To: fuse design team
Subject: kick-off, size 1 fuse link for solar arrays

Builders of solar plants need a single-use knife-blade fuse link for combiner boxes and inverter inputs. It must protect array cables on direct current, and a fitter must be able to see which link has blown without a meter. We plan for 100,000 a year.

**Rating**
- 250 A, 1000 V DC, 50 kA breaking capacity, class gPV to IEC 60269-6.
- Carries 1.13 times its rating, and opens at 1.45 times within the standard's time.
- Loses no more than 32 W at 250 A, the most the base accepts.
- Survives 20 years of daily heating and cooling.
- After opening, at least 14 mm of creepage between live ends.
- No gas, flame or debris may escape while it clears a fault.

**Fit, to IEC 60269-2**
- Base: blades 6 ± 0.2 mm thick, at least 20 mm wide, 135 ± 2.5 mm over both tips. They are pushed in edgewise.
- The clips stand 80 mm apart. Everything between them must clear them, also after the link has blown.
- Body no more than 52 mm wide and 53 mm high, lugs excluded.
- Handle: two lugs, 68 ± 2.5 mm over their outer faces and 2 to 2.5 mm thick, with their seat 39.2 to 40.8 mm from the far blade edge. The handle's 2 mm plates slide in behind a head 10 mm wide on a 6 mm neck.

**Use**
- Pulling a link from a tight base takes up to 350 N, through the handle alone.
- Blown signal: stands out at least 3 mm, stays out, and needs no separate supply. It must work on slow overloads and on short circuits.
- Mass no more than 0.6 kg.

Processes and suppliers are open.

**Design reasoning**

### What direct current asks of the link

Direct current has no zero at which an arc goes out by itself. The link must build up more than 1000 V of arc voltage and hold it until the current stops. It must also sit at 250 A for years without overheating its base.

Three loads shape the structure. The handle pulls 350 N, or 175 N a lug. The jaws hold each blade about 23 mm outside its fixing, so each end also sees 175 × 23 = 4.0 N·m. For gas after a short circuit I assume 3 bar, an estimate to be tested.

### A sand-filled ceramic box with two live ends

Quartz sand cools the arcs and melts to an insulating glass. A moulded plastic housing would be lighter, but it can char beside an arc, and char conducts. I choose steatite.

The body is 50 mm square and 61 mm long, with a 38 mm square cavity. Taking the 6 mm wall as a fixed beam across the full cavity, 3 bar gives 0.3 × 38² / 12 = 36 N·mm per millimetre of length, or 6 MPa. Steatite bears over 100 MPa in bending.

Long bolts from end to end would clamp the plates simply, but they would join the two poles in metal. Each plate therefore has four ST3.5 screws of its own, in blind holes 17 mm deep. That leaves 61 − 34 = 27 mm of solid ceramic between opposite holes. The cavity's 12 mm corner radii make room for the threads; square corners would break into them.

### Seven arcs in series

An arc at a narrow neck in sand needs roughly 150 to 200 V. Six rows of necks could give as little as 900 V; seven give 1050 V. Seven also puts one row at the middle, the hottest place.

The conductor is fine silver foil, four strips of 10 × 0.11 mm. One strip of that thickness and total section would be 40 mm wide, too wide for the cavity. One 10 mm strip four times as thick would offer the sand about a quarter of the surface.

Each row has five necks of 0.5 mm, so the four strips have 20 × 0.5 × 0.11 = 1.1 mm² at the necks. The foil is folded by 15° to either side between rows. Warming by about 110 °C lengthens 49 mm of silver by 0.1 mm, and the folds take that up.

Silver melts far too hot for a slow overload. A 0.2 g tin bead on each middle row melts at 232 °C and dissolves the necks under it. I estimate 150 to 210 °C there at 1.13 times the rating and 295 to 490 °C at 1.45 times.

### From foil to jaw

The blade is silver-plated copper with a 107 mm² section, so it carries 250 / 107 = 2.3 A/mm². Both edges taper to a round nose that spreads the jaws.

Inside, the current must spread to four strips. Blade and foot milled from one bar of 31 × 26.5 × 43 mm would turn three quarters of the copper into chips. I use two pieces from 6 mm strip: the blade, and a forked foot brazed round its root. The joint has about 200 mm², or 1.2 A/mm².

Two M4 screws draw each foot against gasket and plate. The pull's 4.0 N·m acts over 11.5 mm to the foot's front edge and adds 350 N, or 175 N a screw.

### Plates that also take the handle

Each end plate is 2.5 mm aluminium 5052 with the lug in one piece. Sheet of 2.5 mm lies on the lug's upper limit, so the lug is coined to 2.1 mm from the inner face. Its neck carries 175 / (6 × 2.1) = 14 MPa.

Gas pushes on 1320 mm² of cavity with 400 N, or 100 N a corner screw. An aramid paper gasket fits round the blade, and seals the ground end of the body. Alone it would let gas out round the cup, the plug and the blade screws, and at each blade's front edge, where the foot doesn't press it. A bead of neutral-curing silicone, not in the model yet, is to close these gaps from outside. It stands no higher than the screw heads, so it stays clear of the clips. Round the cup it stands no higher than the rim, so it doesn't hide the signal.

One plate shape serves both ends. Its 5 mm hole holds the signal at the top and is the sand hole at the bottom.

### A signal that needs no supply

A heat-sensitive release could show an overload, but a short circuit is over within milliseconds, before heat reaches the end of the link. I use a thin wire in parallel with the strips, holding a red button down against a spring. When the strips open, the full voltage melts the wire.

The wire is a hairpin of 0.2 mm manganin. The spring presses with about 9 N, so its two legs bear 9 / 0.063 = 143 MPa. The spring is in the same circuit, and has three times the legs' section so that the wire goes first. All the wire's free length lies in sand, which keeps its arc out of the cup.

The button rises 4.5 mm, until its flattened tail meets the cup's floor. The spring still presses with 1.28 N/mm × 2.5 mm = 3.2 N there.

### Making 100,000 a year

- **Body:** pressed, drilled and tapped before firing, glazed outside, ends ground. Firing scatters sizes by about 1%, so the threads have play and the plate's corner holes are 4.2 mm for 3.5 mm screws.
- **Blades and feet:** cropped from strip. The blade is cold pressed to section; the foot's slot is open, so it can be notched. They are plated after brazing.
- **Plates and strips:** progressive dies. Gaskets are die cut.
- **Cup and fill plug:** drawn brass, swelled behind the plate after fitting.
- **Button, spring, wire:** cold headed, coiled and bent.
- **Bought:** screws, tin, solder, sand and silicone sealant.

### Order of assembly

1. Braze, tap and plate the contacts. Melt the tin onto the strips.
2. Swell the cup into the upper plate, then fit spring, button and wire.
3. Hold both blades in one plane in a jig and spot weld the strips to the feet.
4. Screw upper gasket and plate to the upper foot. Slide the body over the strips and start its screws.
5. Add the lower gasket and plate. Clamp the blades in line again and tighten all twelve screws.
6. Turn the link over onto a peg that holds the button in. Fill with sand and vibrate.
7. Fit the plug over the wire's tails, swell it, fold the tails in and solder. Only then does the wire take the spring's load.
8. Run silicone round the rims of cup and plug, the heads of the blade screws and both blades where they leave their plates. Keep it off the button, and let it cure.

### Check against the brief

- **Blades:** met; 6 mm thick, 20 mm wide, 135 mm over the tips. The width lies on its lower limit, so the pressing tool may only err upward.
- **Room between clips:** met; 73.2 mm over the screw heads, and 74.6 mm from the lower heads to the risen button, against 80 mm.
- **Body:** met; 50 × 50 mm, or 50.5 with the scatter of firing, against 52 × 53 mm.
- **Handle:** met; 67 mm over the lugs, 2.1 mm thick, seat at 39.5 mm, and a 10 mm head on a 6 mm neck that leaves 2.5 mm for the handle's 2 mm plates. The seat is only 0.3 mm inside its lower limit, and the blade's play in its slot can take 0.1 mm of that, so the plate's die must hold the rest.
- **350 N pull:** met by calculation; 14 MPa in the lug's neck, and 4025 / 295 = 14 MPa in the blade at its foot. The worst place is the plate across its slot and M4 holes, where 33.8 × 2.5² / 6 = 35 mm³ bears 4000 / 35 = 114 MPa, against a yield near 190.
- **Creepage:** met; 62 mm between the plates, against 14 mm.
- **Mass:** met; 0.19 of steatite + 0.15 of copper + 0.11 of sand + 0.06 of all else = 0.51 kg, against 0.6 kg.
- **Loss:** to be tested; an estimated 0.38 milliohm hot gives 250² × 0.00038 = 24 W.
- **1.13 and 1.45 times:** to be tested. With good cooling at 1.45 times, the tin may dissolve only part of the silver, and the thinned foil must heat up the rest of the way. If it opens too late, necks and bead must be resized.
- **1000 V, 50 kA, no flame or debris escaping:** to be tested. At the low end of the arc voltage the margin is only 5%; if the arcs give less, the strips need an eighth row of necks.
- **No gas escaping:** missed; silicone is to close the gaps in the end plates, but the button's stem runs loose through the cup's floor, 1.3 mm thick in a 1.45 mm hole. It needs a seal that lets it slide. The seal's material and place have to be worked out, since under the spring it could cut the wire's circuit. The link must then be tested for tightness, and the drag of seal and sand together against the spring's last 3.2 N.
- **Signal:** height met, 4.5 mm above the plate and 3.8 mm above the cup's rim, against 3 mm. That it trips on both kinds of fault and stays out is to be tested, since sand round the stem resists the spring. Should it stick, the spring needs more force and the wire more section.
- **20 years of daily cycles:** to be tested, on the folds, on the loaded wire and its solder, and on the silicone's grip.

One hazard stays open: plates, lugs and screws are live, so the link belongs in an enclosure and is changed with the load off. Even then the array keeps them at up to 1000 V in daylight. The data sheet, and a leaflet packed with each link, must therefore allow it only in a base with a clear touch guard, and with a disconnector on either side of the link to open before the guard comes off. The plant's builder has to add both, which costs money and room in the box, and nothing on the link itself enforces them. The buyer must be asked whether the plants will have both; the answer isn't in yet.

Open points, not yet in the model that follows:
- **Silicone beads:** to be added, with their step of assembly.
- **Gas past the stem:** holds up release.

design.py (build123d, millimetres) builds the pieces and their assembly, and ends with product, the parts list, where each made piece names the folder of its shop programs. Its other words: bodies: what moves as one, the first standing still; joins: how the copies of a body hold; joints: a tree, each at 0 in the pose drawn; holds_by: the pair that keeps a setting, or hand, or load; stops: copies that meet at the end of a range; springs: their two ends; order: each copy with the way it comes from, and how far; show: about six seconds of the product at work; stands: false if it is held, hung or bolted down; mounted: what a wall, door or bench holds; set: formed after fitting; in_place: wound, tied or threaded where it sits; yearly: how many are made in a year; spec: the ratings, loads, sizes and flows of such a product; tools: tool points with their payload; fills: oil, gas, sand, potting or vacuum in a vessel, not drawn.

FILE: design.py
"""NH1 gPV fuse link, 250 A, 1000 V DC, 50 kA. It stands on a blade, with its lugs toward -y."""
from math import radians, sin, sqrt, tan

from build123d import *


# Blade: fits the jaws of an NH1 base, IEC 60269-2
LENGTH = 135
BLADE_T, BLADE_W = 6, 20
BLADE_Y = 1.2  # off the body's middle, toward the base
LEAD_ANGLE, NOSE_R, FLANK_R = 30, 2, 4
TIP_BREAK = 0.3
FOOT_L, FOOT_T, FOOT_CORNER, BRAZE_GAP = 31, 6, 4, 0.05
FOOT_FRONT, FOOT_BACK = 11.5, 15  # from the blade's middle

# Body
BODY_W, BODY_L, BODY_R, BODY_CHAMFER = 50, 61, 6, 1
CAVITY_W, CAVITY_R = 38, 12
# Its threads take ST3.5 screws, ISO 1478. They are tapped before firing, with play for the scatter of shrinkage.
PILOT_D, PILOT_DEPTH, TAP_D, TAP_CREST, TAP_MOUTH = 2.8, 17, 3.7, 0.2, 4.2

# End plate and gasket
PLATE_W, PLATE_T, PLATE_R = 49, 2.5, 5
SLOT_PLAY = 0.1
GASKET_T, GASKET_INSET = 0.5, 0.1  # the screws squeeze it by about a tenth; drawn unsqueezed
GASKET_PLAY, GASKET_CUP_HOLE = 0.05, 6.2

# Lug: fits the NH replacement handle, IEC 60269-2
LUG_SEAT = 39.5  # from the blade's far edge
LUG_H, LUG_W, LUG_T, LUG_R = 9.5, 10, 2.1, 0.8
LUG_NECK_W, LUG_NECK_H, LUG_NECK_R = 6, 2.5, 0.3
SHOULDER_W, SHOULDER_R = 17, 2.5

# Screws: ISO 7049 ST3.5 at the corners, ISO 7045 M4 beside the blade
CORNER_PITCH, CORNER_HOLE = 39, 4.2  # the hole takes up the fired body's 1% of scatter
CORNER_D, CORNER_HEAD_D, CORNER_HEAD_H = 3.5, 7, 2.6
SCREW_PITCH, SCREW_HOLE = 17, 4.5
SCREW_D, SCREW_HEAD_D, SCREW_HEAD_H = 4, 8, 3.1
CORNER_L, SCREW_L = 16, 10
THREAD_PITCH, THREAD_ROOT, THREAD_CREST, THREAD_FLANK = 1.3, 2.6, 0.1, 30

# Element: 4 strips x 5 necks x 0.5 x 0.11 = 1.1 mm2 of silver, 0.27 milliohm cold, 7 arcs in series
STRIP_W, STRIP_T = 10, 0.11
STRIP_X, STRIP_Y = 9, 5  # from the blade's middle; the tabs lie clear of its seam and its screws
TAB_L, FOLD_R, FOLD_ANGLE = 4.5, 0.3, 15
ROWS, ROW_PITCH, NECKS, NECK_W = 7, 6, 5, 0.5
SOLDER_R = 1.4

# Indicator; heights count from the plate's outer face
CUP_Y, CUP_D, CUP_T, RIM_D, RIM_H = -13.5, 4.9, 0.3, 8, 0.65
SEAT_D = 5  # for the cup above and the plug below
SWELL, SWELL_LAND = 0.35, 0.3  # cup and plug are swelled behind the plate
FLOOR_R, FLOOR_HOLE = 0.6, 1.45  # the stem leaves less room in it than a grain of sand needs
BUTTON_D, BUTTON_H, BUTTON_R, SHANK_D, STEM_D = 4, 0.8, 0.2, 2.4, 1.3
FLAT_W, FLAT_T, FLAT_L, EYE_D = 2.2, 0.6, 2.4, 0.8
TRAVEL, GIVE = 4.5, 0.5  # out and in from where the wire holds the button
# The spring carries the current that melts the wire, so it has 3 times the section of both its legs.
SPRING_D, SPRING_WIRE, SPRING_COILS, SPRING_FREE, SPRING_L = 4, 0.5, 10, 15, 8  # 9 N set, 3.2 N tripped
WIRE_D, TAIL_L, TAIL_R, TAIL_SUNK = 0.2, 5, 0.5, 0.7
PLUG_H = 4.5
SAND_LITRES = 0.07  # grains of 0.2 to 0.5

MID = LENGTH / 2
PLATE_Z = BODY_L / 2 + GASKET_T + PLATE_T  # outer face, from the middle
BLADE_L = MID - BODY_L / 2
LUG_Y = BLADE_Y + BLADE_W / 2 - LUG_SEAT
STRIP_L = BODY_L - 2 * FOOT_T
NECK_PITCH = STRIP_W / NECKS
NECK_HOLE = NECK_PITCH - NECK_W
FOLD_X, TAB_Z = ROW_PITCH / 2 * tan(radians(FOLD_ANGLE)), (STRIP_L - STRIP_T) / 2
STRIP_PATH = [(TAB_L + FOLD_X, -TAB_Z), (FOLD_X, -TAB_Z),
              *[((-1) ** i * FOLD_X, (i - ROWS / 2) * ROW_PITCH) for i in range(ROWS + 1)],
              (-FOLD_X, TAB_Z), (TAB_L - FOLD_X, TAB_Z)]
BORE_R = CUP_D / 2 - CUP_T
SWELL_Z = (SEAT_D - CUP_D) / 2 - PLATE_T - SWELL - SWELL_LAND / 2
SPRING_Z = -BUTTON_H - SPRING_L
FLOOR_Z = SPRING_Z - FLOOR_R + sqrt(FLOOR_R**2 - (FLOOR_R - BORE_R + SPRING_D / 2) ** 2)  # the spring sits in the floor's radius
FLAT_Z = FLOOR_Z - CUP_T - TRAVEL
EYE_Z = FLAT_Z - FLAT_L / 2
WIRE_R, WIRE_TOP, WIRE_END = (FLAT_T + WIRE_D) / 2, EYE_Z - EYE_D / 2, TAIL_SUNK - 2 * PLATE_Z
FLANK = tan(radians(THREAD_FLANK))
THREAD_PLAY = (TAP_CREST - THREAD_CREST + (TAP_D - CORNER_D) * FLANK) / 2  # along the screw, each way


def both_sides(half):
    """A whole outline of (x, y, radius) corners from its +x half."""
    return half + [(-x, y, r) for x, y, r in reversed(half) if x]


def rounded(corners):
    """The face inside an outline of (x, y, radius) corners."""
    with BuildSketch() as sketch:
        Polygon(*[(x, y) for x, y, _ in corners], align=None)
        for x, y, r in corners:
            if r:
                fillet(sketch.vertices().sort_by_distance((x, y, 0))[0], r)
    return sketch.sketch


def blade_outline(grow=0, at=0):
    """The blade's section: both edges taper to a round nose that spreads the jaws."""
    x, nose, flank = BLADE_T / 2 + grow, NOSE_R + grow, FLANK_R + grow
    apex = BLADE_W / 2 - NOSE_R + nose / sin(radians(LEAD_ANGLE))
    y = apex - x / tan(radians(LEAD_ANGLE))
    return both_sides([(0, at - apex, nose), (x, at - y, flank), (x, at + y, flank), (0, at + apex, nose)])


def foot_outline():
    """A fork round the blade's root, open toward the cup."""
    x, (flank, nose) = FOOT_L / 2, blade_outline(BRAZE_GAP)[2:4]
    return both_sides([nose, flank, (flank[0], -FOOT_FRONT, 0), (x, -FOOT_FRONT, 0),
                       (x, FOOT_BACK - FOOT_CORNER, 0), (x - FOOT_CORNER, FOOT_BACK, 0)])


def plate_outline():
    edge, head = PLATE_W / 2, LUG_Y - LUG_NECK_H
    return both_sides([(LUG_W / 2, LUG_Y - LUG_H, LUG_R), (LUG_W / 2, head, LUG_R),
                       (LUG_NECK_W / 2, head, LUG_NECK_R), (LUG_NECK_W / 2, LUG_Y, LUG_NECK_R),
                       (SHOULDER_W / 2, LUG_Y, LUG_R), (SHOULDER_W / 2, -edge, SHOULDER_R),
                       (edge, -edge, PLATE_R), (edge, edge, PLATE_R)])


CORNERS = [(x * CORNER_PITCH / 2, y * CORNER_PITCH / 2) for x in (-1, 1) for y in (-1, 1)]
SCREWS = [(x * SCREW_PITCH / 2, BLADE_Y) for x in (-1, 1)]


def thread_groove(mouth_d, floor_d, floor_w, start):
    """The turns of a groove along a corner screw, from so far under its head to past its tip."""
    mouth_w = floor_w + abs(floor_d - mouth_d) * FLANK
    with BuildPart() as turn:
        with BuildLine():
            Helix(THREAD_PITCH, THREAD_PITCH, floor_d / 2)
        with BuildSketch(Plane.XZ):
            Polygon((mouth_d / 2, -mouth_w / 2), (floor_d / 2, -floor_w / 2), (floor_d / 2, floor_w / 2), (mouth_d / 2, mouth_w / 2), align=None)
        sweep(is_frenet=True)
    return [Pos(0, 0, -start - (n + 1) * THREAD_PITCH) * turn.part for n in range(int(CORNER_L / THREAD_PITCH))]


def make_body():
    thread = thread_groove(THREAD_ROOT, TAP_D, TAP_CREST, THREAD_PITCH)
    with BuildPart() as body:
        with BuildSketch():
            RectangleRounded(BODY_W, BODY_W, BODY_R)
        extrude(amount=BODY_L / 2, both=True)
        chamfer(body.edges().filter_by(Plane.XY), BODY_CHAMFER)
        with BuildSketch():
            RectangleRounded(CAVITY_W, CAVITY_W, CAVITY_R)
        extrude(amount=BODY_L / 2, both=True, mode=Mode.SUBTRACT)
        with Locations(Rot(0, 180, 0), Rot(0, 0, 0)), Locations(CORNERS):
            with Locations((0, 0, BODY_L / 2)):
                CounterSinkHole(PILOT_D / 2, TAP_MOUTH / 2, PILOT_DEPTH, 90)
            with Locations((0, 0, PLATE_Z)):
                add(thread, mode=Mode.SUBTRACT)
    return body.part


def make_blade():
    """z = 0 is level with the face of its foot that seats on the gasket."""
    with BuildPart() as blade:
        with BuildSketch(Plane.XY.offset(-FOOT_T)):
            add(rounded(blade_outline()))
        extrude(amount=FOOT_T + BLADE_L)
        chamfer(blade.edges().group_by(Axis.Z)[-1], TIP_BREAK)
    return blade.part


def make_blade_foot():
    with BuildPart() as foot:
        with BuildSketch():
            add(rounded(foot_outline()))
        extrude(amount=-FOOT_T)
        with GridLocations(SCREW_PITCH, 0, 2, 1):
            Hole(SCREW_D / 2)
    return foot.part


def make_end_plate():
    """z = 0 is the outer face; the lug is coined thinner from the inner one."""
    with BuildPart() as plate:
        with BuildSketch():
            add(rounded(plate_outline()))
            add(rounded(blade_outline(SLOT_PLAY, BLADE_Y)), mode=Mode.SUBTRACT)
        extrude(amount=-PLATE_T)
        with Locations((0, -PLATE_W / 2, -LUG_T)):
            Box(PLATE_W, PLATE_W, PLATE_T, align=(Align.CENTER, Align.MAX, Align.MAX), mode=Mode.SUBTRACT)
        with Locations(CORNERS):
            Hole(CORNER_HOLE / 2)
        with Locations(SCREWS):
            Hole(SCREW_HOLE / 2)
        with Locations((0, CUP_Y)):
            Hole(SEAT_D / 2)
    return plate.part


def make_gasket():
    """Closes round the blade, and clears the screws and the cup."""
    with BuildPart() as gasket:
        with BuildSketch():
            RectangleRounded(PLATE_W, PLATE_W, PLATE_R)
            offset(amount=-GASKET_INSET)
            add(rounded(blade_outline(GASKET_PLAY, BLADE_Y)), mode=Mode.SUBTRACT)
            with Locations(CORNERS):
                Circle(CORNER_HOLE / 2, mode=Mode.SUBTRACT)
            with Locations(SCREWS):
                Circle(SCREW_HOLE / 2, mode=Mode.SUBTRACT)
            with Locations((0, CUP_Y)):
                Circle(GASKET_CUP_HOLE / 2, mode=Mode.SUBTRACT)
        extrude(amount=GASKET_T)
    return gasket.part


def make_element_strip():
    """Silver foil with a welding tab at each end. Folds between the rows of necks take up its expansion."""
    with BuildPart() as strip:
        with BuildLine(Plane.XZ) as path:
            FilletPolyline(*STRIP_PATH, radius=FOLD_R + STRIP_T / 2)
        with BuildSketch(Plane.YZ.offset(TAB_L + FOLD_X)):
            with Locations((0, -TAB_Z)):
                Rectangle(STRIP_W, STRIP_T)
        sweep(path=path.line)
        for row in range(-(ROWS // 2), ROWS // 2 + 1):
            with BuildSketch(Pos(0, 0, row * ROW_PITCH) * Rot(0, 90 + (-1) ** row * FOLD_ANGLE, 0)):
                with GridLocations(0, NECK_PITCH, 1, NECKS + 1):
                    Circle(NECK_HOLE / 2)
            extrude(amount=STRIP_T, both=True, mode=Mode.SUBTRACT)
    return strip.part


def make_solder_bead():
    """Tin that runs into the middle necks up to their waist, z = 0. In an overload it melts, at 232 C, and dissolves them."""
    with BuildPart() as bead:
        with Locations((0, 0, SOLDER_R)):
            Cylinder(SOLDER_R, STRIP_W, rotation=(90, 0, 0))
        split(bisect_by=Plane.YZ)
        with BuildSketch(Plane.YZ):
            with GridLocations(NECK_PITCH, 0, NECKS + 1, 1):
                Circle(NECK_HOLE / 2)
        extrude(amount=SOLDER_R, mode=Mode.SUBTRACT)
    return bead.part


def eyelet(floor_z, hole, blank):
    """A drawn cup with a rolled rim. After fitting, a ring of its wall is swelled out behind the plate."""
    if blank:  # deeper by the wall that the ring takes up
        floor_z -= 2 * (sqrt(2) - 1) * SWELL
    rim_w, width = RIM_D / 2 - BORE_R, SWELL_LAND + 2 * SWELL
    with BuildPart() as cup:
        with BuildSketch(Plane.XZ):
            with Locations((BORE_R + rim_w / 2, 0)):
                SlotOverall(rim_w, 2 * RIM_H)
                SlotOverall(rim_w - 2 * CUP_T, 2 * (RIM_H - CUP_T), mode=Mode.SUBTRACT)
                Rectangle(RIM_D, RIM_D, align=(Align.CENTER, Align.MAX), mode=Mode.SUBTRACT)
            add(rounded([(hole / 2, floor_z - CUP_T, 0), (CUP_D / 2, floor_z - CUP_T, FLOOR_R + CUP_T),
                         (CUP_D / 2, 0, 0), (BORE_R, 0, 0), (BORE_R, floor_z, FLOOR_R), (hole / 2, floor_z, 0)]))
            if not blank:
                with Locations((CUP_D / 2 + SWELL / 2, SWELL_Z)):
                    Trapezoid(width, SWELL, 45, rotation=-90)
                with Locations((BORE_R + SWELL / 2, SWELL_Z)):
                    Trapezoid(width - 2 * CUP_T * tan(radians(45 / 2)), SWELL, 45, rotation=-90, mode=Mode.SUBTRACT)
        revolve(axis=Axis.Z)
    return cup.part


def make_indicator_cup(blank=False):
    """Its floor seats the spring, guides the button's stem and ends its travel both ways."""
    return eyelet(FLOOR_Z, FLOOR_HOLE, blank)


def make_indicator_button(blank=False):
    """A headed pin whose stem reaches into the sand. After fitting, its tail is pinched flat and pierced: stop and eye."""
    tip, taper = FLAT_Z - FLAT_L, (SHANK_D - STEM_D) / 2
    step = FLOOR_Z + GIVE - (FLOOR_HOLE - STEM_D) / 2
    end = tip if blank else FLAT_Z
    with BuildPart() as button:
        with BuildSketch(Plane.XZ):
            add(rounded([(0, end, 0), (STEM_D / 2, end, 0), (STEM_D / 2, step, 0), (SHANK_D / 2, step + taper, 0),
                         (SHANK_D / 2, -BUTTON_H, BUTTON_R), (BUTTON_D / 2, -BUTTON_H, 0), (BUTTON_D / 2, 0, BUTTON_R), (0, 0, 0)]))
        revolve(axis=Axis.Z)
        if not blank:
            with BuildSketch(Plane.YZ):
                add(rounded(both_sides([(FLAT_W / 2, tip, FLAT_T), (FLAT_W / 2, FLAT_Z - (FLAT_W - STEM_D) / 2, 0), (STEM_D / 2, FLAT_Z, 0)])))
                with Locations((0, EYE_Z)):
                    Circle(EYE_D / 2, mode=Mode.SUBTRACT)
            extrude(amount=FLAT_T / 2, both=True)
    return button.part


def make_indicator_spring():
    with BuildPart() as spring:
        with BuildSketch():
            Circle(SPRING_D / 2)
            Circle(SPRING_D / 2 - SPRING_WIRE, mode=Mode.SUBTRACT)
        extrude(amount=SPRING_L)
    return spring.part


def make_indicator_wire(blank=False):
    """A hairpin through the button's eye, wholly in the sand. Its tails are pulled taut, then folded into the plug."""
    with BuildPart() as wire:
        with BuildLine(Plane.XZ) as path:
            bend = CenterArc((0, WIRE_TOP), WIRE_R, 90, -90)
            leg = Line(bend @ 1, (WIRE_R, WIRE_END - (TAIL_L if blank else 0)))
            if not blank:
                fold = JernArc(leg @ 1, leg % 1, TAIL_R, 180)
                PolarLine(fold @ 1, TAIL_L - fold.length, 90)
        with BuildSketch(Plane.YZ):
            with Locations((0, WIRE_TOP + WIRE_R)):
                Circle(WIRE_D / 2)
        sweep(path=path.line)
        mirror(about=Plane.YZ)
    return wire.part


def make_fill_plug(blank=False):
    """Shuts the sand hole and anchors the wire; it is swelled behind the plate against the arc's pressure."""
    return eyelet(CUP_T - PLUG_H, FLOOR_HOLE, blank)


def make_solder_seal():
    """Fills the plug round the wire's folded tails."""
    floor = CUP_T - PLUG_H
    with BuildPart() as seal:
        with BuildSketch(Plane.XZ):
            add(rounded([(0, floor, 0), (BORE_R, floor, FLOOR_R), (BORE_R, 0, 0), (0, 0, 0)]))
        revolve(axis=Axis.Z)
        add(Rot(0, 180, 0) * Pos(0, 0, 2 * PLATE_Z) * make_indicator_wire(), mode=Mode.SUBTRACT)
    return seal.part


def pan_screw(d, length, head_d, head_h, point):
    """A pan head screw with a cross recess."""
    with BuildPart() as screw:
        with BuildSketch(Plane.XZ) as section:
            with BuildLine():
                Polyline((0, head_h), (0, -length), (d / 4, -length), (d / 2, point - length), (d / 2, 0),
                         (head_d / 2, 0), (head_d / 2, 0.6 * head_h))
                TangentArc((0, head_h), (head_d / 2, 0.6 * head_h), tangent=(1, 0))
            make_face()
            fillet(section.vertices().group_by(Axis.X)[-1], head_h / 4)
        revolve(axis=Axis.Z)
        for plane in (Plane.XZ, Plane.YZ):
            with BuildSketch(plane):
                Polygon((-0.55 * d, head_h), (-d / 6, head_h / 4), (d / 6, head_h / 4), (0.55 * d, head_h), align=None)
            extrude(amount=d / 8, both=True, mode=Mode.SUBTRACT)
    return screw.part


def make_corner_screw():
    """Its upper flanks bear in the body's thread."""
    root_w = THREAD_PITCH - THREAD_CREST - (CORNER_D - THREAD_ROOT) * FLANK
    thread = thread_groove(CORNER_D + THREAD_CREST, THREAD_ROOT, root_w, 1.5 * THREAD_PITCH - THREAD_PLAY)
    with BuildPart() as screw:
        add(pan_screw(CORNER_D, CORNER_L, CORNER_HEAD_D, CORNER_HEAD_H, point=CORNER_D))
        add(thread, mode=Mode.SUBTRACT)
    return screw.part


def make_blade_screw():
    return pan_screw(SCREW_D, SCREW_L, SCREW_HEAD_D, SCREW_HEAD_H, point=SCREW_D / 8)


if __name__ == "__main__":
    blade, foot, plate, gasket = make_blade(), make_blade_foot(), make_end_plate(), make_gasket()
    strip, bead = make_element_strip(), make_solder_bead()
    corner_screw, blade_screw = make_corner_screw(), make_blade_screw()
    middle = Pos(0, 0, MID)
    ends = [middle * Rot(0, 180, 0), middle]  # lower, upper
    sand_hole, indicator = [end * Pos(0, CUP_Y, PLATE_Z) for end in ends]
    strips = [Pos(0, BLADE_Y, MID) * Rot(0, 0, turn) * Pos(STRIP_Y, side * STRIP_X, 0) for turn in (90, -90) for side in (-1, 1)]
    assembly = Compound(children=[
        middle * make_body(),  # Body-1
        *[end * Pos(0, BLADE_Y, BODY_L / 2) * blade for end in ends],  # Blade
        *[end * Pos(0, BLADE_Y, BODY_L / 2) * foot for end in ends],  # Blade foot
        *[end * Pos(0, 0, BODY_L / 2) * gasket for end in ends],  # Gasket
        *[end * Pos(0, 0, PLATE_Z) * plate for end in ends],  # End plate
        *[end * Pos(x, y, PLATE_Z) * corner_screw for end in ends for x, y in CORNERS],  # Corner screw
        *[end * Pos(x, y, PLATE_Z) * blade_screw for end in ends for x, y in SCREWS],  # Blade screw
        *[place * strip for place in strips],  # Element strip
        *[place * Rot(0, FOLD_ANGLE, 0) * Pos(STRIP_T / 2, 0, 0) * bead for place in strips],  # Solder bead
        indicator * make_indicator_cup(),  # Indicator cup-1
        indicator * make_indicator_button(),  # Indicator button-1
        indicator * Pos(0, 0, SPRING_Z) * make_indicator_spring(),  # Indicator spring-1
        indicator * make_indicator_wire(),  # Indicator wire-1
        sand_hole * make_fill_plug(),  # Fill plug-1
        sand_hole * make_solder_seal(),  # Solder seal-1
    ])


def put(copies, way, travel):
    return {"put": copies, "from": way, "travel": travel}


def drive(first, way):
    """The four corner screws of one end."""
    return [{**put([f"Corner screw-{first + i}"], way, 20), "lead": THREAD_PITCH, "at": [way[2] * x, y, MID]}
            for i, (x, y) in enumerate(CORNERS)]


UP, DOWN, FRONT, BACK = [0, 0, 1], [0, 0, -1], [0, -1, 0], [0, 1, 0]
TOP = MID + PLATE_Z
PULL = 350  # newtons, the most that draws a size 1 link from its base
ARC_BAR = 3  # gas in the sand after a short circuit, an estimate
STRIPS = [f"Element strip-{i}" for i in range(1, 5)]
BEADS = [f"Solder bead-{i}" for i in range(1, 5)]

product = {
    "name": "NH1 gPV fuse link, 250 A, 1000 V DC",
    "yearly": 100000,
    "pieces": {
        "Body": {"folder": "body", "material": "ceramic steatite", "finish": "white ceramic"},
        "Blade": {"folder": "blade", "material": "copper ETP", "finish": "silver"},
        "Blade foot": {"folder": "blade_foot", "material": "copper ETP", "finish": "silver"},
        "Gasket": {"folder": "gasket", "material": "aramid paper", "finish": "#e4e0d6 paper"},
        "End plate": {"folder": "end_plate", "material": "aluminium 5052-H32", "finish": "aluminium"},
        "Element strip": {"folder": "element_strip", "material": "fine silver", "finish": "silver"},
        "Indicator cup": {"folder": "indicator_cup", "material": "brass C260", "finish": "brass", "set": True},
        "Indicator button": {"folder": "indicator_button", "material": "brass C260", "finish": "red paint", "set": True},
        "Indicator spring": {"folder": "indicator_spring", "material": "stainless steel 304", "finish": "stainless steel"},
        "Indicator wire": {"folder": "indicator_wire", "material": "manganin copper alloy", "finish": "copper", "set": True},
        "Fill plug": {"folder": "fill_plug", "material": "brass C260", "finish": "brass", "set": True},
        # Tin and solder are sold as round wire; drawn as they lie once melted on
        "Solder bead": {"bought": "tin wire Sn99.9, 2 x 9", "material": "tin", "finish": "tin", "grams": 0.2},
        "Solder seal": {"bought": "solder wire Sn95Sb5, 2 x 19", "material": "tin", "finish": "tin", "grams": 0.44},
        "Corner screw": {"bought": "ISO 7049 ST3.5x16 pan head tapping screw, cross recess", "material": "steel", "finish": "zinc steel"},
        "Blade screw": {"bought": "ISO7045 M4x10", "finish": "zinc steel"},
    },
    "bodies": {"link": ["Body-1"], "button": ["Indicator button-1"]},
    "joins": [
        *[[f"Blade-{i}", f"Blade foot-{i}", "braze"] for i in (1, 2)],
        *[[strip, f"Blade foot-{i}", "weld"] for strip in STRIPS for i in (1, 2)],  # three spot welds a tab
        *[[bead, strip, "solder"] for bead, strip in zip(BEADS, STRIPS)],
        ["Indicator cup-1", "End plate-2", "stake"],
        ["Fill plug-1", "End plate-1", "stake"],
        *[["Solder seal-1", copy, "solder"] for copy in ("Fill plug-1", "Indicator wire-1")],
    ],
    # The wire holds the button down until the strips have opened and the wire melts. It trips once.
    "joints": [{"name": "trip", "type": "slide", "on": "link", "moves": "button", "at": [0, CUP_Y, TOP], "axis": UP,
                "range": [-GIVE, TRAVEL], "holds_by": ["Indicator wire-1", "Indicator button-1"]}],
    "stops": [{"joint": "trip", "at": at, "between": ["Indicator button-1", "Indicator cup-1"]} for at in (-GIVE, TRAVEL)],
    "springs": [{"copy": "Indicator spring-1", "from": ["link", [0, CUP_Y, TOP + SPRING_Z]],
                 "to": ["button", [0, CUP_Y, TOP + SPRING_Z + SPRING_L]]}],
    "fills": [{"in": "Body-1", "of": "quartz sand", "litres": SAND_LITRES}],
    "order": [
        *[{"group": f"contact {i}", "steps": [{"put": [f"Blade foot-{i}"]}, put([f"Blade-{i}"], FRONT, 30)]} for i in (1, 2)],
        *[{"group": f"element {i + 1}", "steps": [{"put": [STRIPS[i]]}, put([BEADS[i]], way, 5)]}
          for i, way in enumerate((BACK, BACK, FRONT, FRONT))],
        {"group": "cover", "steps": [
            {"put": ["End plate-2"]},
            put(["Indicator cup-1"], UP, 15),  # swelled while it is empty
            put(["Indicator spring-1"], UP, 15),
            put(["Indicator button-1"], UP, 20),
            {"put": ["Indicator wire-1"], "in_place": "threaded"}]},  # it hangs free, with the button out, until the last step
        {"put": ["@contact 1"]},  # a jig holds both blades in one plane for welding
        put(["@element 1"], BACK, 30),
        put(["@element 2"], BACK, 30),
        put(["@contact 2"], UP, 10),
        put(["@element 3"], FRONT, 30),
        put(["@element 4"], FRONT, 30),
        put(["Gasket-2"], UP, 45),
        put(["@cover"], UP, 110),
        put(["Blade screw-3", "Blade screw-4"], UP, 45),
        put(["Body-1"], DOWN, 105),  # the lower contact hangs plumb meanwhile, and pulls the strips with its 0.75 N only
        *drive(5, UP),
        put(["Gasket-1"], DOWN, 45),
        put(["End plate-1"], DOWN, 45),
        put(["Blade screw-1", "Blade screw-2"], DOWN, 45),
        *drive(1, DOWN),  # the jig clamps both blades in one plane again, and only then are the twelve screws tightened
        # A peg holds the button in, so that the wire's tails stand out of the sand hole, unloaded, until the solder has set.
        put(["Fill plug-1"], DOWN, 40),  # after the sand, over the tails
        {"put": ["Solder seal-1"], "in_place": "poured"},
    ],
    "show": [{"move": {"trip": 0}, "seconds": 2}, {"move": {"trip": TRAVEL}, "seconds": 0.6}, {"move": {"trip": TRAVEL}, "seconds": 3}],
    "stands": False,
    "mounted": ["Blade-1", "Blade-2"],  # in the jaws of the base
    # Plates, lugs and screws are live in service, so it is swapped with the load off. Loss and temperatures are estimates.
    "spec": {"mates": [["Blade-1", "NH1 fuse"]],
             "swap": {"pull": FRONT, "grip": "End plate-2", "release": "friction of the jaws", "live": False, "tools": True},
             "loads": [{"on": f"End plate-{i}", "newtons": PULL / 2, "way": FRONT, "at": [0, LUG_Y - LUG_H / 2, MID + side * PLATE_Z]}
                       for i, side in ((1, -1), (2, 1))] + [{"in": "Body-1", "bar": ARC_BAR}],
             "volts": 1000, "amps": 250, "hz": 0, "ka": 50, "watts_lost": 24, "cooling": "AN", "grams": 500,
             "size": [BODY_W, 63, LENGTH], "hot": {"Indicator wire-1": 90, **dict.fromkeys(STRIPS, 135)}},
}
